**Background**

Builders of small automatic machines push, stop and place light parts in tight rows of stations. They need a flat dual-rod guided pneumatic cylinder: a double-acting air cylinder whose moving end carries a tool and doesn't let it turn. An outside valve and throttles control it, and the host machine guards it.

**Goals**

- Push at least 70 N and pull at least 45 N at 0.5 MPa, before friction.
- Stroke 10 mm, +1/0. The user can shorten the return by at least 4 mm and lock it.
- Tool turns no more than ±0.5° by free play.
- Carry 5 N sideways at the tool face and a 0.1 N m twist.
- Run at up to 500 mm/s.
- Seals can be renewed.

**Constraints**

- Retracted, at most 95 x 52 x 20 mm; at most 170 g.
- Air at 0.1 to 0.7 MPa, filtered to 40 µm, without oil; proof pressure 1.05 MPa; -10 to 60 °C.
- M5 x 0.8 air fittings, usable on either long side.
- Mounting at two points 30 mm apart on the centreline, by M3 socket screws from above or M4 screws from below; also by M3 screws, 30 mm apart, into either side.
- Tools fix with M4 screws 35 mm apart on the moving front face, or M3 screws 35 mm apart in its top or bottom edge.
- Two stock magnetic position switches slide into the top face. Each needs a groove 6.6 mm wide and 4.7 mm deep with a 5.8 mm mouth under 0.7 mm lips.
- 20,000 a year, at a works cost below 20 euros each.

**Design reasoning**

**Thrust in a flat box**

At 0.5 MPa, 70 N of push takes 140 mm² of piston, and 45 N of pull takes 90 mm² after the rod is taken off. The first question is whether one piston does the work beside a plain guide rod, or both rods work.

One piston needs a bore of at least 13.4 mm, so 16 mm in common seal sizes. Its cover needs a seat about 2 mm larger, and 18 mm in the permitted 20 mm height leaves 1 mm above and below before I cut any groove to hold the cover. The thrust would also sit off the tool's centre. Two bores need 9.5 mm each. I take 10 mm, which gives 2 x 78.5 = 157 mm² and 78.5 N at 0.5 MPa. The guide rod I need anyway now earns its place.

With 6 mm rods the pull is 2 x (78.5 - 28.3) x 0.5 = 50 N. With 8 mm rods it would be 28 N, which fails. Is 6 mm stiff enough? Fully out, the tool face stands 34.6 mm ahead of the front of the bearing. With the rods 20 mm apart, the twist puts 5 N on each. If one rod also took the whole 5 N side load, the moment would be 346 N mm and the stress 346/20.4 = 17 MPa, where 303 stainless yields at 190 MPa or more. Strength is no issue; play and wear are.

I set the rods 20 mm apart. The 12 mm cover seats then leave 8 mm of metal between them, enough for the M4 mounting holes with 2 mm on each side.

The body is about 32 cm³ of metal: some 86 g in aluminium, 250 g in steel. The mass limit therefore settles aluminium, and the cost aim settles an extrusion in 6063-T6. Milling from solid would mean running a T-cutter down two lipped switch grooves in every body. The die gives the grooves, the underside channels and two 9 mm cored holes at once. The section is 46 x 17 mm, cut 65 mm long. Sawn lengths are milled on the ends, bored, tapped, deburred, honed and hard anodised. Bores, seats and bearings are cut 0.03 mm over, and the coat closes them by 0.025 mm.

**Closing the bores**

Screwed covers would need a thread of about M13 x 1 to clear the 12 mm seat, and that leaves under 0.2 mm to the switch groove's corner. Retaining rings in 12.65 mm grooves leave 0.36 mm. They also come out with pliers, so the seals can be renewed. The wall is thin, but both ring grooves lie outside the O-rings, so it holds no pressure. The thinnest wall that does is 0.66 mm, at the seats: 1.05 x 6.0/0.66 = 9.5 MPa at proof pressure. A rear cover then pushes 1.05 x 113 = 119 N onto its ring, about 10 MPa on the groove's 12 mm² shoulder.

The rod covers do three jobs: cover, seal housing and bearing. I turn them from 6061-T6 and hard anodise them, so the chromed rod runs on the coat. A pressed bronze bush would add 40,000 parts a year for a bearing that sees little. The same 10 N on one rod gives a front reaction of 10 x (1 + 34.6/20.4) = 27 N, or 0.6 MPa on the 7.5 mm front land. The cover is long, 25.2 mm with its nose, because length guides the rod. A groove in the middle of the bearing stores grease, as the air brings no oil. Two O-rings, one near each end, keep the cover centred.

**Air to both pistons**

One 2.5 mm cross drilling joins both front chambers at x = 30 mm from the front face, another both rear chambers at 56.3 mm. Each ends in an M5 port on both sides. Two ports get plugs, so the user chooses the piping side by moving them. At 500 mm/s the pistons sweep 157 x 500 = 78,500 mm³/s, which is 16 m/s through one drilling, so it won't throttle the cylinder.

A thread alone doesn't seal a port. The plug therefore has a 3.8 mm tip that tightens on a flat floor 6.5 mm deep, round the air hole, with sealant in the thread behind it.

The pistons enter from the front, past the front air holes. A fitted seal measures 10.6 mm across, so I open the bore to 11 mm as far as x = 32 mm, and the seal never touches a hole's edge. A 30° cone then squeezes it into the 10 mm bore.

**Pistons and rods**

The rods are 303 stainless, turned at the ends, ground to 5.92 mm and chromed to 5.96 mm. Each ends in a 4.17 mm pilot and an M4 stud. The aluminium piston is tapped blind, so no air can creep along the thread, and its 4.2 mm pilot bore centres it. It carries a bought seal, a split PTFE guide ring and, on its hub, a bonded ring magnet for the switches. The hub is 3.1 mm long and the magnet 3 mm, so the clamp load goes through the hub and not the magnet. A 1.5 mm aluminium disc between rod shoulder and hub covers the magnet and backs a TPU cushion.

**Two rods, one plate, shared stops**

If both rods were drawn against shoulders in the end plate, any difference in length would leave one piston to take the whole front stop. So only the short rod is located: it sits 1.5 mm deep in a recess, held by an M3 screw. The long rod passes into a through hole and is clamped by an M5 set screw on a flat, once both cushions touch their covers. At 1.5 N m the screw presses with about 1500/(0.2 x 5) = 1500 N. With friction of 0.15 on two faces that holds 450 N, against 55 N from the piston at 0.7 MPa.

The plate is 44 x 15 x 8 mm in 6061-T6, milled from flat bar, with both rod seats cut in one set-up so that their spacing holds.

The return stop is an M4 bolt between the rods, with a locknut on the body and a TPU bumper snapped into its head. On the rods' own level, 7 mm up, the nut's corners would overhang the bore mouths: 4.04 mm against 3.69 mm. I raise the bolt to 12 mm, where the nut seats fully. The price is a 5 mm offset, so at 0.7 MPa the stop puts 70 x 5 = 350 N mm into the rods, about 9 MPa in each, and 11 MPa at the short rod's spanner flats.

Bolt and plugs are cold headed with rolled threads; bumper and cushions are injection moulded. Seals, O-rings, guide rings, retaining rings, magnets, screws and nut are bought.

**Putting it together**

Rear covers go in first, greased so that their O-rings slide past the deburred ring grooves, then their rings. Each rod gets its cushion, disc and finished piston, tightened with a screwdriver in the piston's slot and a 5 mm spanner on the rod, with threadlocker. Both go in from the front, followed by rod covers and rings. The adjuster is screwed in. The plate is screwed to the short rod, both pistons are drawn to their front stops, and only then is the long rod clamped. Plugs, stroke setting and a leak test finish it.

**Against the targets**

- Push and pull: met, 78.5 N and 50 N at 0.5 MPa before friction.
- Stroke: met, 10 mm as set. The bolt can go in a further 0.8 mm before its head meets the nut.
- Return adjustment: met, 5 mm, with about 4.7 mm of full thread still engaged.
- Turning: to be tested. Rod play of 0.045 mm and cover play of 0.04 mm over 20 mm give ±0.24° at either end of travel, provided the plate holds the rods parallel.
- Side load and twist: met on stress, at most 17 + 11 = 28 MPa with the return stop's share, against 190 MPa. The 0.1 N m twist is only 5 N on each rod.
- Speed, starting at 0.1 MPa, and wear and sealing over the temperature range: to be tested.
- Proof pressure: met on the stresses above, 10 MPa against a yield of 170 MPa for 6063-T6, and still only 19 MPa if extrusion scatter halved the wall; leakage to be tested.
- Size: met, 82 x 46 x 17 mm of 95 x 52 x 20. Mass: met, 145 g of 170.
- Seal renewal: met, by taking off the plate and rings.
- Fittings, mounting, tool and switch interfaces: met. M5 x 0.8 ports on both sides; mounting holes 30 mm apart, 3.4 mm through, M4 from below, M3 in each side; tool threads M4 and M3, 35 mm apart; switch grooves 6.6 x 4.7 mm with a 5.8 mm mouth under 0.7 mm lips. Whether the magnets trip the switches is to be tested.
- Cost: not costed; it must be, against the 20 euros, before release. The extrusion, the bearings without bushes and the bought seals serve it.

The 0.36 mm wall must be gauged on every extrusion lot; the height limit leaves room to raise the switch grooves if it drifts. The adjusting bolt has no stop against being unscrewed too far. That stays open: it needs one, or at least a ring on its shank that marks the 5 mm setting, before it goes to users. Nothing locks the rods when the air is vented, and the 9 mm gap behind the plate can pinch, so the host machine must guard it.

design.py (build123d, millimetres) builds the pieces and their assembly, and ends with product, the parts list, where each made piece names the folder of its shop programs. Its other words: bodies: what moves as one, the first standing still; joins: how the copies of a body hold; joints: a tree, each at 0 in the pose drawn; after: joints that move first; holds_by: the pair that keeps a setting, or hand, or load; flexible: thin and springy; stops: copies that meet at the end of a range; order: each copy with the way it comes from, and how far; show: about six seconds of the product at work; stands: false if it is held, hung or bolted down; mounted: what a wall, door or bench holds; yearly: how many are made in a year; spec: the ratings, loads, sizes and flows of such a product.

FILE: design.py
"""Dual-rod guided air cylinder, bore 10, stroke 10, retracted. x runs from the body's front face to its rear."""
from math import cos, radians, tan

from build123d import *


BORE, STROKE = 10, 10
ROD_PITCH, AXIS_Z = 20, 7
ROD_YS = (ROD_PITCH / 2, -ROD_PITCH / 2)  # long rod, short rod
PITCH = {3: 0.5, 4: 0.7, 5: 0.8}  # ISO metric coarse
SINK, BREAK = 0.4, 0.2  # chamfers at tapped mouths and at plain edges
DRILL_POINT, LEAD_ANGLE = 140, 30
OVERSIZE = 0.03  # bores are cut so much over: 25 um of hard anodising closes them by 0.025

# Body: one extruded section
BODY_L, BODY_W, BODY_H, BODY_EDGE = 65, 46, 17, 0.5
SLOT_Y, SLOT_W, SLOT_MOUTH, SLOT_DEPTH, SLOT_R = 17.1, 6.6, 5.8, 4.7, 0.4  # switch grooves
LIP_H, NOTCH_DOWN, NOTCH = 0.7, 2.9, 0.25
RELIEF_MOUTH, RELIEF_FLOOR, RELIEF_DEPTH = (13.2, 19.6), (15, 19), 1.4  # underside channels
BORE_D, SEAT_D, SEAT_LEAD = BORE + OVERSIZE, 12 + OVERSIZE, 0.3
FRONT_SEAT, REAR_SEAT = 27, 5.9  # depths of the cover seats
THROAT_D, THROAT_END, BORE_LEAD = 11, 32, 0.4  # the piston seal passes the front air holes untouched
FRONT_CLIP, REAR_CLIP = 2.5, 1.5  # from the end faces to the ring grooves
CLIP_GROOVE_D, CLIP_GROOVE_W = 12.65, 0.7  # ANSI B27.7 groove for a 3BM1-12 ring
MOUNT_XS, MOUNT_D, MOUNT_CB, MOUNT_CB_DEPTH = (20, 50), 3.4, 6.5, 3.3  # for ISO 4762 M3
UNDER_M, UNDER_DEPTH = 4, 7  # the same holes, tapped M4 from below
SIDE_M, SIDE_DEPTH = 3, 4.5  # M3 side mounting holes
PORT_XS, PORT_M, PORT_DEPTH = (30, 56.3), 5, 5.2  # M5 x 0.8 air ports
PLUG_L, PLUG_SUNK, PLUG_THREAD = 6, 0.5, 3.5  # the plug's tip is tightened on the floor round the air hole
SOCKET_AF, SOCKET_DEPTH, SOCKET_MOUTH, TIP_D = 2.5, 2, 3.2, 3.8  # plugs and set screw
PORT_FLOOR = PLUG_SUNK + PLUG_L
PASSAGE_D = 2.5  # cross drillings that join both bores
CORED_D = 9  # the bores as extruded
BOLT_Z, BOLT_M, BOLT_HOLE_DEPTH = 12, 4, 12.5  # the adjuster's thread

# End plate
PLATE_T, PLATE_W, PLATE_H, PLATE_GAP = 8, 44, 15, 9
PLATE_EDGE, PLATE_BREAK = 0.4, 0.15  # round both ends, along the long edges
PLATE_X, PLATE_Z = -PLATE_GAP - PLATE_T, (BODY_H - PLATE_H) / 2
PLATE_AXIS_Z = AXIS_Z - PLATE_Z
TOOL_PITCH, TOOL_M, EDGE_M, EDGE_DEPTH = 35, 4, 3, 4.5  # M4 in the face, M3 in the edges
TOOL_YS = (TOOL_PITCH / 2, -TOOL_PITCH / 2)
ROD_SEAT_D, ROD_SEAT_DEPTH = 5.8, 1.5  # the short rod's recess
SCREW_M, SCREW_L, SCREW_HOLE, SCREW_CB, SCREW_CB_DEPTH = 3, 10, 3.3, 6.2, 3.7
SET_M, SET_L = 5, 5  # both screws in the plate take threadlocker

# Rod and rear covers: sizes inside the body
CLIP_T, CLIP_WIDE, CLIP_OFFSET, CLIP_LUG, CLIP_EYE, CLIP_GAP = 0.6, 1.35, 0.3, 2.5, 1, 2.6  # low lugs, which pass the rod
LUG_SPREAD, CLIP_TURN = 60, 60
COVER_D, COVER_FLOAT = SEAT_D - 0.09, 0.2  # 0.04 of play when coated
COVER_X, REAR_COVER_X = FRONT_CLIP + CLIP_T, BODY_L - REAR_CLIP - CLIP_T
COVER_L, NOSE_D, NOSE_L = FRONT_SEAT - COVER_X - COVER_FLOAT, 8.4, 1.5
REAR_COVER_L = REAR_SEAT - REAR_CLIP - CLIP_T - COVER_FLOAT
BEARING_D, WIPER_D = 6 + OVERSIZE, 7.4
GLAND_AT, GLAND_D, GLAND_W = 1, 9, 3.15
GREASE_AT, GREASE_D, GREASE_W = 12, 6.8, GLAND_W  # holds the bearing's grease for life
ORING_ID, ORING_CORD, ORING_GROOVE_D, ORING_GROOVE_W = 10, 1, 10.4, 1.5
ORING_ATS = (6, COVER_L - 3)  # one near each end keeps the rod cover centred

# Piston stack, front to rear
CUSHION_D, CUSHION_BORE, CUSHION_T = 8.4, 5.6, 2
VENTS, VENT_W, VENT_DEPTH = 6, 1.5, 0.4  # let the air in under a cushion that lies on its cover
HOLDER_D, HOLDER_T, HOLDER_BORE = 9.6, 1.5, 4.3
MAGNET_D, MAGNET_BORE, MAGNET_T = 9.5, 6, 3
HUB_D, HUB_L = MAGNET_BORE - 0.1, MAGNET_T + 0.1  # the magnet is bonded on the piston's hub
PISTON_D, PISTON_L, PISTON_TAP_DEPTH = 9.7, 13.9, 10.1  # tapped blind, so that no air passes the thread
PILOT_BORE, PILOT_DEPTH = 4.2, 3  # centres the piston on its rod
DRIVE_W, DRIVE_DEPTH = 1.5, 1.1  # slot for a 1.2 x 8 screwdriver
SEAL_AT, SEAL_GROOVE_D, SEAL_GROOVE_W, SEAL_W, SEAL_SQUEEZE = 5.5, 7, 1.85, 1.4, 0.15
WEAR_AT, WEAR_GROOVE_D, WEAR_GROOVE_W, WEAR_W, WEAR_GAP = 8.75, 8, 3.15, 3, 0.8
SHOULDER_X = COVER_X + COVER_L + NOSE_L + STROKE + CUSHION_T
PISTON_X = SHOULDER_X + HOLDER_T

# Rods
ROD_D = 5.92  # as ground: 20 um of chrome makes it 5.96, with 0.045 of play in the coated bearing
ROD_END_D, ROD_STEP_X, ROD_EDGE = ROD_SEAT_D - 0.04, -4, 0.3  # the ends stay bare
STUD_M, STUD_ENGAGED, STUD_THREAD = 4, 6, 6.2  # screwed and bonded into the piston
STUD_L = HOLDER_T + PILOT_DEPTH + STUD_ENGAGED
PILOT_D, PILOT_L = PILOT_BORE - 0.03, HOLDER_T + 1.9
FLAT_AF, FLAT_R = 5, 2  # both rods take a 5 mm spanner; the flats end in ramps that spare the rod seal
SET_FLAT_L, SPANNER_X = 4.2, -6  # one flat under the set screw, two on the short rod
SET_FLAT_R = FLAT_AF - ROD_END_D / 2
ROD_TAP_DEPTH = 8.5  # for the plate screw
LONG_ROD_X, SHORT_ROD_X = PLATE_X + BREAK, -PLATE_GAP - ROD_SEAT_DEPTH
SET_X = PLATE_X + PLATE_T / 2

# Stroke adjuster
HEX_AF, NUT_H, HEAD_H, BOLT_L, ADJUST = 7, 3.2, 3, 14.5, 5
BUMPER_D, BUMPER_H, BUMPER_R, DRAFT = 5.5, 2, 0.5, 2
RECESS_D, RECESS_DEPTH, CATCH_D, CATCH_AT, CATCH_W = 4, 1.8, 4.8, 0.7, 0.8  # undercut recess in the bolt's head
STEM_D, STEM_L, BARB_D = 3.9, 1.6, 4.6  # the bumper's barb snaps into the undercut
BOLT_X = -PLATE_GAP + BUMPER_H + HEAD_H
NUT_TURN = 5

ON_BASE = (Align.CENTER, Align.CENTER, Align.MIN)
HANGING = (Align.CENTER, Align.CENTER, Align.MAX)


def core(m):
    """Tap drill size."""
    return m - PITCH[m]


def drilled(m, depth):
    """Depth of the full core diameter under a thread of that depth."""
    return depth + 1.5 * PITCH[m] + 0.1


def point(d):
    """Height of a drill's point."""
    return d / 2 / tan(radians(DRILL_POINT / 2))


def lead(step):
    """Length of a lead-in cone that widens by step a side."""
    return step / tan(radians(LEAD_ANGLE))


def tapped_hole(m, depth, blind=True, sink=SINK):
    """A chamfered thread; a blind one ends in its core hole and the drill's point."""
    CounterSinkHole(m / 2, m / 2 + sink, depth, 90)
    if blind:
        Hole(core(m) / 2, drilled(m, depth))
        with Locations((0, 0, -drilled(m, depth))):
            Cone(0, core(m) / 2, point(core(m)), align=HANGING, mode=Mode.SUBTRACT)


def turned(*outline):
    """Revolves an outline of (diameter, z) about z."""
    with BuildSketch(Plane.XZ) as section:
        Polygon(*[(d / 2, z) for d, z in outline], align=None)
    with BuildPart() as piece:
        add(section.sketch)
        revolve(axis=Axis.Z)
    return piece.part


def groove(outer, inner, start, width):
    add(turned((inner, start), (outer, start), (outer, start + width), (inner, start + width)), mode=Mode.SUBTRACT)


def lead_in(d, step):
    """The cone at a bore's mouth that takes a seal in."""
    Cone(d / 2, d / 2 + step, lead(step), align=HANGING, mode=Mode.SUBTRACT)


def body_outline():
    """The extruded section as (y, z, corner radius)."""
    side, floor, notch_z = BODY_W / 2, BODY_H - SLOT_DEPTH, BODY_H - NOTCH_DOWN
    outer, inner, lip = SLOT_Y + SLOT_W / 2, SLOT_Y - SLOT_W / 2, (SLOT_W - SLOT_MOUTH) / 2
    lip_z = BODY_H - LIP_H
    half = [
        (RELIEF_MOUTH[0], 0, 1), (RELIEF_FLOOR[0], RELIEF_DEPTH, 1),
        (RELIEF_FLOOR[1], RELIEF_DEPTH, SLOT_R), (RELIEF_MOUTH[1], 0, SLOT_R),
        (side - BODY_EDGE, 0, 0), (side, BODY_EDGE, 0), (side, BODY_H - BODY_EDGE, 0), (side - BODY_EDGE, BODY_H, 0),
        (outer - lip, BODY_H, BREAK), (outer - lip, lip_z, 0), (outer, lip_z - lip, 0),
        (outer, notch_z + NOTCH, 0), (outer + NOTCH, notch_z, 0), (outer, notch_z - NOTCH, 0),
        (outer, floor, SLOT_R), (inner, floor, SLOT_R),
        (inner, lip_z - lip, 0), (inner + lip, lip_z, 0), (inner + lip, BODY_H, BREAK),
    ]
    return half + [(-y, z, r) for y, z, r in reversed(half)]


def body_section():
    with BuildSketch() as section:
        Polygon(*[(y, z) for y, z, _ in body_outline()], align=None)
        for y, z, r in body_outline():
            if r:
                fillet(section.vertices().sort_by_distance((y, z))[0], r)
        with Locations(*[(y, AXIS_Z) for y in ROD_YS]):
            Circle(CORED_D / 2, mode=Mode.SUBTRACT)
    return section.face()


def make_body():
    with BuildPart() as body:
        with BuildSketch(Plane.YZ):
            add(body_section())
        extrude(amount=BODY_L)
        with BuildPart(mode=Mode.INTERSECT) as envelope:  # chamfers round both end faces
            with Locations((BODY_L / 2, 0, 0)):
                Box(BODY_L, BODY_W, BODY_H, align=ON_BASE)
            chamfer(envelope.edges().filter_by(Axis.X), BODY_EDGE)
            chamfer(envelope.edges().filter_by(Axis.X, reverse=True), BODY_EDGE)
        for y in ROD_YS:
            for x, out, depth, clip in ((0, -1, FRONT_SEAT, FRONT_CLIP), (BODY_L, 1, REAR_SEAT, REAR_CLIP)):
                with Locations(Plane((x, y, AXIS_Z), z_dir=(out, 0, 0))):
                    CounterSinkHole(SEAT_D / 2, SEAT_D / 2 + SEAT_LEAD, depth, 2 * LEAD_ANGLE)
                    with Locations((0, 0, -clip)):
                        Cylinder(CLIP_GROOVE_D / 2, CLIP_GROOVE_W, align=HANGING, mode=Mode.SUBTRACT)
            with Locations(Plane((THROAT_END, y, AXIS_Z), z_dir=(-1, 0, 0))):
                Cylinder(THROAT_D / 2, THROAT_END, align=ON_BASE, mode=Mode.SUBTRACT)
                CounterSinkHole(BORE_D / 2, BORE_D / 2 + BORE_LEAD, BODY_L, 2 * LEAD_ANGLE)
        with Locations(Plane((0, 0, BOLT_Z), z_dir=(-1, 0, 0))):
            tapped_hole(BOLT_M, BOLT_HOLE_DEPTH)
        with Locations(*[(x, 0, BODY_H) for x in MOUNT_XS]):
            CounterSinkHole(MOUNT_CB / 2, MOUNT_CB / 2 + BREAK, MOUNT_CB_DEPTH, 90)
            with Locations((0, 0, -MOUNT_CB_DEPTH)):
                CounterSinkHole(MOUNT_D / 2, MOUNT_D / 2 + BREAK, BODY_H, 90)
        with Locations(*[Plane((x, 0, 0), z_dir=(0, 0, -1)) for x in MOUNT_XS]):
            tapped_hole(UNDER_M, UNDER_DEPTH, blind=False)
        for out in (-1, 1):
            with Locations(*[Plane((x, out * BODY_W / 2, BODY_H / 2), z_dir=(0, out, 0)) for x in MOUNT_XS]):
                tapped_hole(SIDE_M, SIDE_DEPTH)
            with Locations(*[Plane((x, out * BODY_W / 2, AXIS_Z), z_dir=(0, out, 0)) for x in PORT_XS]):
                tapped_hole(PORT_M, PORT_DEPTH, blind=False, sink=BREAK)
                Hole(core(PORT_M) / 2, PORT_FLOOR)
        with Locations(*[Plane((x, 0, AXIS_Z), z_dir=(0, 1, 0)) for x in PORT_XS]):
            Hole(PASSAGE_D / 2)
    return body.part


def make_end_plate():
    """Origin: middle of the front face's lower edge."""
    with BuildPart() as plate:
        with Locations((PLATE_T / 2, 0, 0)):
            Box(PLATE_T, PLATE_W, PLATE_H, align=ON_BASE)
        chamfer(plate.edges().filter_by(Axis.Y, reverse=True), PLATE_EDGE)
        chamfer(plate.edges().filter_by(Axis.Y), PLATE_BREAK)
        for x, out in ((0, -1), (PLATE_T, 1)):
            with Locations(*[Plane((x, y, PLATE_H / 2), z_dir=(out, 0, 0)) for y in TOOL_YS]):
                tapped_hole(TOOL_M, PLATE_T, blind=False, sink=BREAK)
            with Locations(Plane((x, ROD_YS[0], PLATE_AXIS_Z), z_dir=(out, 0, 0))):
                CounterSinkHole(ROD_SEAT_D / 2, ROD_SEAT_D / 2 + BREAK, PLATE_T, 90)
        with Locations(Plane((0, ROD_YS[1], PLATE_AXIS_Z), z_dir=(-1, 0, 0))):
            CounterSinkHole(SCREW_CB / 2, SCREW_CB / 2 + BREAK, SCREW_CB_DEPTH, 90)
            Hole(SCREW_HOLE / 2)
        with Locations(Plane((PLATE_T, ROD_YS[1], PLATE_AXIS_Z), z_dir=(1, 0, 0))):
            CounterSinkHole(ROD_SEAT_D / 2, ROD_SEAT_D / 2 + BREAK, ROD_SEAT_DEPTH, 90)
        for z, out in ((0, -1), (PLATE_H, 1)):
            with Locations(*[Plane((PLATE_T / 2, y, z), z_dir=(0, 0, out)) for y in TOOL_YS]):
                tapped_hole(EDGE_M, EDGE_DEPTH, blind=False)
                Hole(core(EDGE_M) / 2, PLATE_H / 2)
        with Locations((PLATE_T / 2, ROD_YS[0], PLATE_H)):
            tapped_hole(SET_M, PLATE_H - PLATE_AXIS_Z, blind=False)
    return plate.part


def rod_outline(front):
    """A rod from its front end to its stud; z is the product's x."""
    step, pilot, tip = (ROD_D - ROD_END_D) / 2, SHOULDER_X + PILOT_L, SHOULDER_X + STUD_L
    return [(0, front), (ROD_END_D - 2 * ROD_EDGE, front), (ROD_END_D, front + ROD_EDGE),
            (ROD_END_D, ROD_STEP_X - step), (ROD_D, ROD_STEP_X), (ROD_D, SHOULDER_X),
            (PILOT_D, SHOULDER_X), (PILOT_D, pilot), (STUD_M, pilot + lead((PILOT_D - STUD_M) / 2)),
            (STUD_M, tip - SINK), (STUD_M - 2 * SINK, tip), (0, tip)]


def flats(r, start, end, turns):
    """Flats at r from a rod's axis, with a ramp at each end."""
    with BuildPart() as cut:
        with BuildSketch(Plane.XZ) as section:
            Polygon((r + 1, start - lead(1)), (r, start), (r, end), (r + 1, end + lead(1)), align=None)
            fillet(section.vertices().group_by(Axis.X)[0], FLAT_R)
        extrude(amount=ROD_D, both=True)
    for turn in turns:
        add(cut.part.rotate(Axis.Z, turn), mode=Mode.SUBTRACT)


def make_long_rod():
    with BuildPart() as rod:
        add(turned(*rod_outline(LONG_ROD_X)))
        flats(SET_FLAT_R, SET_X - SET_FLAT_L / 2, SET_X + SET_FLAT_L / 2, [0])
    return rod.part


def make_short_rod():
    with BuildPart() as rod:
        add(turned(*rod_outline(SHORT_ROD_X)))
        flats(FLAT_AF / 2, SHORT_ROD_X - 1, SPANNER_X, [0, 180])
        with Locations(Plane((0, 0, SHORT_ROD_X), z_dir=(0, 0, -1))):
            tapped_hole(SCREW_M, ROD_TAP_DEPTH, sink=BREAK)
    return rod.part


def make_rod_cover():
    """The slide bearing; z = 0 is the face behind the retaining ring."""
    with BuildPart() as cover:
        Cylinder(COVER_D / 2, COVER_L, align=ON_BASE)
        chamfer(cover.edges().filter_by(GeomType.CIRCLE), BREAK)
        Cylinder(NOSE_D / 2, COVER_L + NOSE_L, align=ON_BASE)
        Hole(BEARING_D / 2)
        Hole(WIPER_D / 2, GLAND_AT)
        groove(GLAND_D, BEARING_D, GLAND_AT, GLAND_W)
        groove(GREASE_D, BEARING_D, GREASE_AT, GREASE_W)
        for d, z, out in ((WIPER_D, 0, -1), (BEARING_D, GLAND_AT + GLAND_W, -1), (BEARING_D, COVER_L + NOSE_L, 1)):
            with Locations(Plane((0, 0, z), z_dir=(0, 0, out))):
                lead_in(d, BREAK)
        for at in ORING_ATS:
            groove(SEAT_D, ORING_GROOVE_D, at - ORING_GROOVE_W / 2, ORING_GROOVE_W)
    return cover.part


def make_rear_cover():
    with BuildPart() as cover:
        Cylinder(COVER_D / 2, REAR_COVER_L, align=ON_BASE)
        chamfer(cover.edges().filter_by(GeomType.CIRCLE), BREAK)
        groove(SEAT_D, ORING_GROOVE_D, (REAR_COVER_L - ORING_GROOVE_W) / 2, ORING_GROOVE_W)
    return cover.part


def make_piston():
    """z = 0 is the hub's end, which clamps the magnet holder on the rod's shoulder."""
    with BuildPart() as piston:
        with Locations((0, 0, HUB_L)):
            Cylinder(PISTON_D / 2, PISTON_L - HUB_L, align=ON_BASE)
        chamfer(piston.edges().filter_by(GeomType.CIRCLE), BREAK)
        Cylinder(HUB_D / 2, HUB_L, align=ON_BASE)
        groove(BORE, SEAL_GROOVE_D, SEAL_AT, SEAL_GROOVE_W)
        groove(BORE, WEAR_GROOVE_D, WEAR_AT, WEAR_GROOVE_W)
        with Locations(Plane((0, 0, 0), z_dir=(0, 0, -1))):
            tapped_hole(STUD_M, PISTON_TAP_DEPTH, sink=BREAK)
            Hole(PILOT_BORE / 2, PILOT_DEPTH)
        with Locations((0, 0, PISTON_L)):
            Box(BORE, DRIVE_W, DRIVE_DEPTH, align=HANGING, mode=Mode.SUBTRACT)
    return piston.part


def make_magnet_holder():
    with BuildPart() as holder:
        Cylinder(HOLDER_D / 2, HOLDER_T, align=ON_BASE)
        chamfer(holder.edges().filter_by(GeomType.CIRCLE), BREAK)
        with Locations(Plane((0, 0, 0), z_dir=(0, 0, -1))):
            CounterSinkHole(HOLDER_BORE / 2, HOLDER_BORE / 2 + BREAK, counter_sink_angle=90)
    return holder.part


def make_ring(outer, inner, length):
    with BuildPart() as ring:
        Cylinder(outer / 2, length, align=ON_BASE)
        Hole(inner / 2)
    return ring.part


def make_cushion():
    """Alike on both faces; z = 0 is its middle."""
    with BuildPart() as cushion:
        Cylinder(CUSHION_D / 2, CUSHION_T)
        Hole(CUSHION_BORE / 2)
        with Locations(*[(0, 0, out * CUSHION_T / 2) for out in (-1, 1)]):
            with PolarLocations(CUSHION_D / 2, VENTS, 180 / VENTS):
                Box(CUSHION_D / 2, VENT_W, 2 * VENT_DEPTH, mode=Mode.SUBTRACT)
    return cushion.part


def hexagon_blank(height):
    """The round outline over a hexagon's corners, with both ends chamfered to its flats."""
    corners = HEX_AF / cos(radians(30))
    drop = (corners - HEX_AF) / 2 * tan(radians(30))
    return [(HEX_AF, 0), (corners, drop), (corners, height - drop), (HEX_AF, height)]


def hexagon(height):
    with BuildPart() as block:
        with BuildSketch():
            RegularPolygon(HEX_AF / 2, 6, major_radius=False)
        extrude(amount=height)
        add(turned((0, 0), *hexagon_blank(height), (0, height)), mode=Mode.INTERSECT)
    return block.part


def make_adjusting_bolt():
    """Origin under the head; the shank points to -z."""
    with BuildPart() as bolt:
        Cylinder(BOLT_M / 2, BOLT_L, align=HANGING)
        chamfer(bolt.edges().sort_by(Axis.Z)[0], SINK)
        add(hexagon(HEAD_H))
        with Locations((0, 0, HEAD_H)):
            Hole(RECESS_D / 2, RECESS_DEPTH)
        groove(CATCH_D, RECESS_D, HEAD_H - CATCH_AT - CATCH_W, CATCH_W)
    return bolt.part


def make_bumper():
    """Origin on the face that bears on the bolt's head."""
    with BuildPart() as bumper:
        add(turned((0, 0), (0, -STEM_L), (RECESS_D - 2 * BREAK, -STEM_L), (BARB_D, -CATCH_AT - BREAK),
                   (BARB_D, -CATCH_AT), (STEM_D, -CATCH_AT), (STEM_D, 0)))
        with BuildSketch():
            Circle(BUMPER_D / 2)
        extrude(amount=BUMPER_H, taper=DRAFT)
        fillet(bumper.edges().sort_by(Axis.Z)[-1], BUMPER_R)
    return bumper.part


def hex_socket(z, depth):
    with BuildPart() as key:
        with BuildSketch(Plane.XY.offset(z)):
            RegularPolygon(SOCKET_AF / 2, 6, major_radius=False)
        extrude(amount=-depth)
    add(key.part, mode=Mode.SUBTRACT)


def make_set_screw(length, thread):
    """Origin in the socket's face; past its thread it runs on as a plain tip."""
    cone = (SET_M - TIP_D) / 2
    with BuildPart() as screw:
        add(turned((0, -thread), (TIP_D, -thread), (SET_M, cone - thread), (SET_M, -SINK), (SET_M - 2 * SINK, 0),
                   (SOCKET_MOUTH, 0), (0, -SOCKET_MOUTH / 2)))
        with Locations((0, 0, -SOCKET_DEPTH)):
            Cylinder(TIP_D / 2, length - SOCKET_DEPTH, align=HANGING)
        hex_socket(0, SOCKET_DEPTH)
    return screw.part


def make_port_plug():
    return make_set_screw(PLUG_L, PLUG_THREAD)


# Bought parts: main sizes only

def make_locknut():
    with BuildPart() as nut:
        add(hexagon(NUT_H))
        Hole(BOLT_M / 2)
    return nut.part


def make_plate_screw():
    with BuildPart() as screw:
        add(turned((0, -SCREW_L), (2.3, -SCREW_L), (SCREW_M, 0.35 - SCREW_L), (SCREW_M, 0), (5.5, 0), (5.5, 2.7), (5, 3), (0, 3)))
        hex_socket(3, 1.65)
    return screw.part


def make_retaining_ring():
    """As it sits in its groove, lugs toward +y."""
    r = CLIP_GROOVE_D / 2
    with BuildPart() as ring:
        with BuildSketch():
            Circle(r)
            with Locations((0, CLIP_OFFSET)):
                Circle(r - CLIP_WIDE + CLIP_OFFSET, mode=Mode.SUBTRACT)
            with PolarLocations(r - CLIP_LUG / 2 - 0.05, 2, 90 - LUG_SPREAD / 2, LUG_SPREAD, endpoint=True):
                Circle(CLIP_LUG / 2)
                Circle(CLIP_EYE / 2, mode=Mode.SUBTRACT)
            Rectangle(CLIP_GAP, SEAT_D, align=(Align.CENTER, Align.MIN), mode=Mode.SUBTRACT)
        extrude(amount=CLIP_T)
    return ring.part


def make_o_ring():
    with BuildPart() as ring:
        Torus((ORING_ID + ORING_CORD) / 2, ORING_CORD / 2)
    return ring.part


def make_rod_seal():
    """U-cup with a wiper lip, at its free size; z = 0 is its heel."""
    return turned((6.4, 0), (5.7, -0.7), (6.5, -0.9), (7.3, 0), (8.9, 0), (9.3, 2.4), (8.3, 2.8), (7.7, 1.5), (7.2, 1.5),
                  (6.6, 2.8), (5.6, 2.4))


def make_piston_seal():
    """Double-acting, at its free size; z = 0 is its middle."""
    with BuildPart() as seal:
        with BuildSketch(Plane.XZ):
            with Locations(((BORE + SEAL_GROOVE_D) / 4, 0)):
                SlotOverall((BORE - SEAL_GROOVE_D) / 2 + 2 * SEAL_SQUEEZE, SEAL_W)
        revolve(axis=Axis.Z)
    return seal.part


def make_wear_ring():
    with BuildPart() as ring:
        add(make_ring(BORE - 0.04, WEAR_GROOVE_D, WEAR_W))
        Box(BORE, WEAR_GAP, WEAR_W, align=(Align.MIN, Align.CENTER, Align.MIN), mode=Mode.SUBTRACT)
    return ring.part


def rearward(x, y, z=AXIS_Z, turn=0):
    """Stands a piece's z axis along +x."""
    return Location((x, y, z), (0, 90, turn))


def forward(x, y, z=AXIS_Z, turn=0):
    """Stands a piece's z axis along -x."""
    return Location((x, y, z), (0, -90, turn))


if __name__ == "__main__":
    o_ring, retaining_ring = make_o_ring(), make_retaining_ring()
    o_ring_xs = [COVER_X + at for at in ORING_ATS] + [REAR_COVER_X - REAR_COVER_L / 2]
    assembly = Compound(children=[
        Location() * make_body(),  # Body-1
        Location((PLATE_X, 0, PLATE_Z)) * make_end_plate(),  # End plate-1
        rearward(0, ROD_YS[0], turn=180) * make_long_rod(),  # Long rod-1
        rearward(0, ROD_YS[1]) * make_short_rod(),  # Short rod-1
        *[rearward(SHOULDER_X - CUSHION_T / 2, y) * make_cushion() for y in ROD_YS],  # Cushion
        *[rearward(SHOULDER_X, y) * make_magnet_holder() for y in ROD_YS],  # Magnet holder
        *[rearward(PISTON_X + HUB_L - MAGNET_T, y) * make_ring(MAGNET_D, MAGNET_BORE, MAGNET_T) for y in ROD_YS],  # Magnet
        *[rearward(PISTON_X, y) * make_piston() for y in ROD_YS],  # Piston
        *[rearward(PISTON_X + SEAL_AT + SEAL_GROOVE_W / 2, y) * make_piston_seal() for y in ROD_YS],  # Piston seal
        *[rearward(PISTON_X + WEAR_AT + (WEAR_GROOVE_W - WEAR_W) / 2, y, turn=180) * make_wear_ring() for y in ROD_YS],  # Wear ring
        *[rearward(COVER_X, y) * make_rod_cover() for y in ROD_YS],  # Rod cover
        *[rearward(COVER_X + GLAND_AT, y) * make_rod_seal() for y in ROD_YS],  # Rod seal
        *[forward(REAR_COVER_X, y) * make_rear_cover() for y in ROD_YS],  # Rear cover
        *[rearward(x, y) * o_ring for x in o_ring_xs for y in ROD_YS],  # O-ring
        *[rearward(x, y, turn=CLIP_TURN) * retaining_ring for x in (FRONT_CLIP, REAR_COVER_X) for y in ROD_YS],  # Retaining ring
        forward(BOLT_X, 0, BOLT_Z) * make_adjusting_bolt(),  # Adjusting bolt-1
        forward(BOLT_X - HEAD_H, 0, BOLT_Z) * make_bumper(),  # Bumper-1
        forward(0, 0, BOLT_Z, NUT_TURN) * make_locknut(),  # Locknut-1
        forward(PLATE_X + SCREW_CB_DEPTH, ROD_YS[1]) * make_plate_screw(),  # Plate screw-1
        Location((SET_X, ROD_YS[0], AXIS_Z + SET_FLAT_R + SET_L)) * make_set_screw(SET_L, SET_L),  # Set screw-1
        *[Location((x, PLUG_SUNK - BODY_W / 2, AXIS_Z), (90, 0, 0)) * make_port_plug() for x in PORT_XS],  # Port plug
    ])


def both(*names):
    return [f"{name}-{n}" for name in names for n in (1, 2)]


def thread(male, m, start, end):
    return {"male": male, "d": m, "pitch": PITCH[m], "from": start, "to": end}


def bore_steps(n, rod):
    """Fills one bore: rear cover, rod with its piston, rod cover. Bore, seals and the bearing's groove take lithium grease."""
    # Seals and wear ring are stretched or folded in, retaining rings squeezed with pliers
    front, rear = [-1, 0, 0], [1, 0, 0]
    return [
        {"group": f"rear cover {n}", "steps": [
            {"put": [f"Rear cover-{n}"]}, {"put": [f"O-ring-{n + 4}"], "from": rear, "travel": 5}]},
        {"put": [f"@rear cover {n}"], "from": rear, "travel": 10},
        {"put": [f"Retaining ring-{n + 2}"], "from": rear, "travel": 5},
        {"group": f"piston {n}", "steps": [
            {"put": [f"Piston-{n}"]},
            {"put": [f"Piston seal-{n}"], "from": front, "travel": 9},
            {"put": [f"Wear ring-{n}"], "from": rear, "travel": 6},
            {"put": [f"Magnet-{n}"], "from": front, "travel": 5}]},
        {"group": f"rod {n}", "steps": [
            {"put": [rod]},
            {"put": [f"Cushion-{n}"], "from": rear, "travel": 20},
            {"put": [f"Magnet holder-{n}"], "from": rear, "travel": 20},
            {"put": [f"@piston {n}"], "from": rear, "travel": 15}]},
        {"put": [f"@rod {n}"], "from": front, "travel": 60},
        {"group": f"rod cover {n}", "steps": [
            {"put": [f"Rod cover-{n}"]},
            {"put": [f"Rod seal-{n}"], "from": front, "travel": 6},
            {"put": [f"O-ring-{n}"], "from": front, "travel": 8},
            {"put": [f"O-ring-{n + 2}"], "from": rear, "travel": 8}]},
        {"put": [f"@rod cover {n}"], "from": front, "travel": 50},
        {"put": [f"Retaining ring-{n}"], "from": front, "travel": 22},
    ]


STUD = thread(True, STUD_M, [0, 0, SHOULDER_X + STUD_L], [0, 0, SHOULDER_X + STUD_L - STUD_THREAD])
BOLT_AXIS = {"at": [0, 0, BOLT_Z], "axis": [-1, 0, 0], "pitch": PITCH[BOLT_M]}
ADJUST_ANGLE, LOOSEN_ANGLE = round(360 * ADJUST / PITCH[BOLT_M]), 45
OPEN_PORT_Y = BODY_W / 2 - 1

product = {
    "name": "Dual-rod guided air cylinder, bore 10, stroke 10",
    "yearly": 20000,
    "pieces": {
        "Body": {"folder": "body", "material": "aluminium 6063-T6", "finish": "anodised aluminium",
                 "threads": [thread(False, BOLT_M, [0, 0, BOLT_Z], [BOLT_HOLE_DEPTH, 0, BOLT_Z])]},
        "End plate": {"folder": "end_plate", "material": "aluminium 6061-T6", "finish": "anodised aluminium"},
        "Long rod": {"folder": "long_rod", "material": "stainless steel 303", "finish": "chrome", "threads": [STUD]},
        "Short rod": {"folder": "short_rod", "material": "stainless steel 303", "finish": "chrome", "threads": [STUD]},
        "Rod cover": {"folder": "rod_cover", "material": "aluminium 6061-T6", "finish": "anodised aluminium"},
        "Rear cover": {"folder": "rear_cover", "material": "aluminium 6061-T6", "finish": "anodised aluminium"},
        "Piston": {"folder": "piston", "material": "aluminium 6061-T6", "finish": "aluminium",
                   "threads": [thread(False, STUD_M, [0, 0, PILOT_DEPTH], [0, 0, PISTON_TAP_DEPTH])]},
        "Magnet holder": {"folder": "magnet_holder", "material": "aluminium 6061-T6", "finish": "aluminium"},
        "Cushion": {"folder": "cushion", "material": "TPU", "finish": "#d8c890 plastic"},
        "Adjusting bolt": {"folder": "adjusting_bolt", "material": "cold-heading steel C10C", "finish": "nickel",
                           "threads": [thread(True, BOLT_M, [0, 0, -BOLT_L], [0, 0, -PITCH[BOLT_M]])]},
        "Port plug": {"folder": "port_plug", "material": "cold-heading steel C10C", "finish": "nickel",
                      "threads": [thread(True, PORT_M, [0, 0, 0], [0, 0, -PLUG_THREAD])]},
        "Bumper": {"folder": "bumper", "material": "TPU", "finish": "#e2e8dc plastic"},
        "Locknut": {"bought": "ISO4032 M4", "finish": "nickel"},
        "Plate screw": {"bought": "ISO4762 M3x10", "finish": "nickel"},
        "Set screw": {"bought": "ISO4026 M5x5", "material": "steel", "finish": "yellow zinc"},
        "O-ring": {"bought": "ORING 10x1", "material": "rubber NBR", "finish": "black rubber"},
        "Rod seal": {"bought": "pneumatic rod seal with wiper 6 x 9 x 2.8 NBR", "material": "rubber NBR",
                     "finish": "black rubber", "grams": 0.1},
        "Piston seal": {"bought": "double-acting pneumatic piston seal 10 x 7 x 1.4 NBR", "material": "rubber NBR",
                        "finish": "black rubber", "grams": 0.1},
        "Wear ring": {"bought": "split PTFE guide ring 10 x 8 x 3", "material": "PTFE", "finish": "dark grey plastic",
                      "grams": 0.2, "flexible": True},
        "Magnet": {"bought": "bonded NdFeB ring magnet 9.5 x 6 x 3, axial", "material": "magnet NdFeB",
                   "finish": "dark grey plastic", "grams": 0.8},
        "Retaining ring": {"bought": "internal retaining ring (circlip) ANSI B27.7 3BM1-12", "material": "spring steel",
                           "finish": "blackened steel", "grams": 0.2, "flexible": True},
    },
    "bodies": {
        "frame": ["Body-1"],
        "slide": ["End plate-1", "Long rod-1", "Short rod-1", "Plate screw-1", "Set screw-1",
                  *both("Cushion", "Magnet holder", "Magnet", "Piston", "Piston seal", "Wear ring")],
        "bolt": ["Adjusting bolt-1", "Bumper-1"],
        "nut": ["Locknut-1"],
    },
    "joins": [["Bumper-1", "Adjusting bolt-1", "snap"],
              ["Cushion-1", "Long rod-1", "press"], ["Cushion-2", "Short rod-1", "press"],
              ["Magnet-1", "Piston-1", "glue"], ["Magnet-2", "Piston-2", "glue"],
              # anaerobic locker and sealant in the threads
              ["Piston-1", "Long rod-1", "glue"], ["Piston-2", "Short rod-1", "glue"],
              ["Plate screw-1", "Short rod-1", "glue"], ["Set screw-1", "End plate-1", "glue"],
              *[[plug, "Body-1", "glue"] for plug in both("Port plug")]],
    "joints": [
        {"name": "stroke", "type": "slide", "on": "frame", "moves": "slide", "at": [0, 0, AXIS_Z], "axis": [-1, 0, 0],
         "range": [0, STROKE], "holds_by": "load"},
        # The range is the rated adjustment: the bolt has no stop there, and could turn on to the plate
        {"name": "adjust", "type": "screw", "on": "frame", "moves": "bolt", **BOLT_AXIS, "range": [0, ADJUST_ANGLE],
         "after": {"stroke": STROKE, "lock": LOOSEN_ANGLE}, "holds_by": ["Locknut-1", "Body-1"]},
        # The nut jams on the body at any setting; its stop is given for the shortest stroke
        {"name": "lock", "type": "screw", "on": "bolt", "moves": "nut", **BOLT_AXIS, "range": [-ADJUST_ANGLE, LOOSEN_ANGLE],
         "after": {"stroke": STROKE, "adjust": ADJUST_ANGLE}},
    ],
    "stops": [{"joint": "stroke", "at": 0, "between": ["End plate-1", "Bumper-1"]},
              {"joint": "stroke", "at": STROKE, "between": ["Cushion-1", "Rod cover-1"]},
              {"joint": "lock", "at": -ADJUST_ANGLE, "between": ["Locknut-1", "Body-1"]}],
    "order": [
        {"put": ["Body-1"]},
        *bore_steps(1, "Long rod-1"),
        *bore_steps(2, "Short rod-1"),
        {"group": "adjuster", "steps": [
            {"put": ["Adjusting bolt-1"]},
            {"put": ["Bumper-1"], "from": [-1, 0, 0], "travel": 5},
            {"put": ["Locknut-1"], "from": [1, 0, 0], "travel": 16}]},
        {"put": ["@adjuster"], "from": [-1, 0, 0], "travel": 15},
        {"put": ["End plate-1"], "from": [-1, 0, 0], "travel": 12},
        {"put": ["Plate screw-1"], "from": [-1, 0, 0], "travel": 16},
        # The long rod is clamped with both pistons at their front stops, not retracted as drawn
        {"put": ["Set screw-1"], "from": [0, 0, 1], "travel": 10},
        {"put": both("Port plug"), "from": [0, -1, 0], "travel": 8},
    ],
    "show": [
        *[{"move": {"stroke": at}, "seconds": 0.6} for at in (STROKE, 0, STROKE, 0, STROKE)],
        {"move": {"lock": LOOSEN_ANGLE}, "seconds": 0.3},
        {"move": {"adjust": ADJUST_ANGLE}, "seconds": 1},
        {"move": {"lock": -ADJUST_ANGLE}, "seconds": 1},
        *[{"move": {"stroke": at}, "seconds": 0.5} for at in (ADJUST, STROKE, ADJUST)],
    ],
    "stands": False,
    "mounted": ["Body-1"],
    "spec": {
        "size": [BODY_L - PLATE_X, BODY_W, BODY_H],
        "grams": 145,
        "mates": [["Body-1", "M5"], ["Body-1", "M3"], ["Body-1", "M4", [MOUNT_XS[0], 0, 0], [0, 0, -1]],
                  ["End plate-1", "M4"], ["End plate-1", "M3"]],
        # Thrust of both pistons without friction: 78 N at 5 bar, 110 N at the rated 7; 10.5 bar is the proof pressure
        "work": [{"drive": "stroke", "by": "fluid", "out": "stroke", "travel": STROKE, "newtons": 78, "rated": 110}],
        "loads": [{"in": "Body-1", "bar": 10.5}, {"joint": "stroke", "newtons": 110},
                  {"on": "End plate-1", "newtons": 5, "way": [0, 0, -1]}],
        "flows": [{"of": "air", "bar": 7, "in": [x, OPEN_PORT_Y, AXIS_Z], "out": [x, ROD_YS[1] - 4.6, AXIS_Z], "bore": 1}
                  for x in PORT_XS],
    },
}
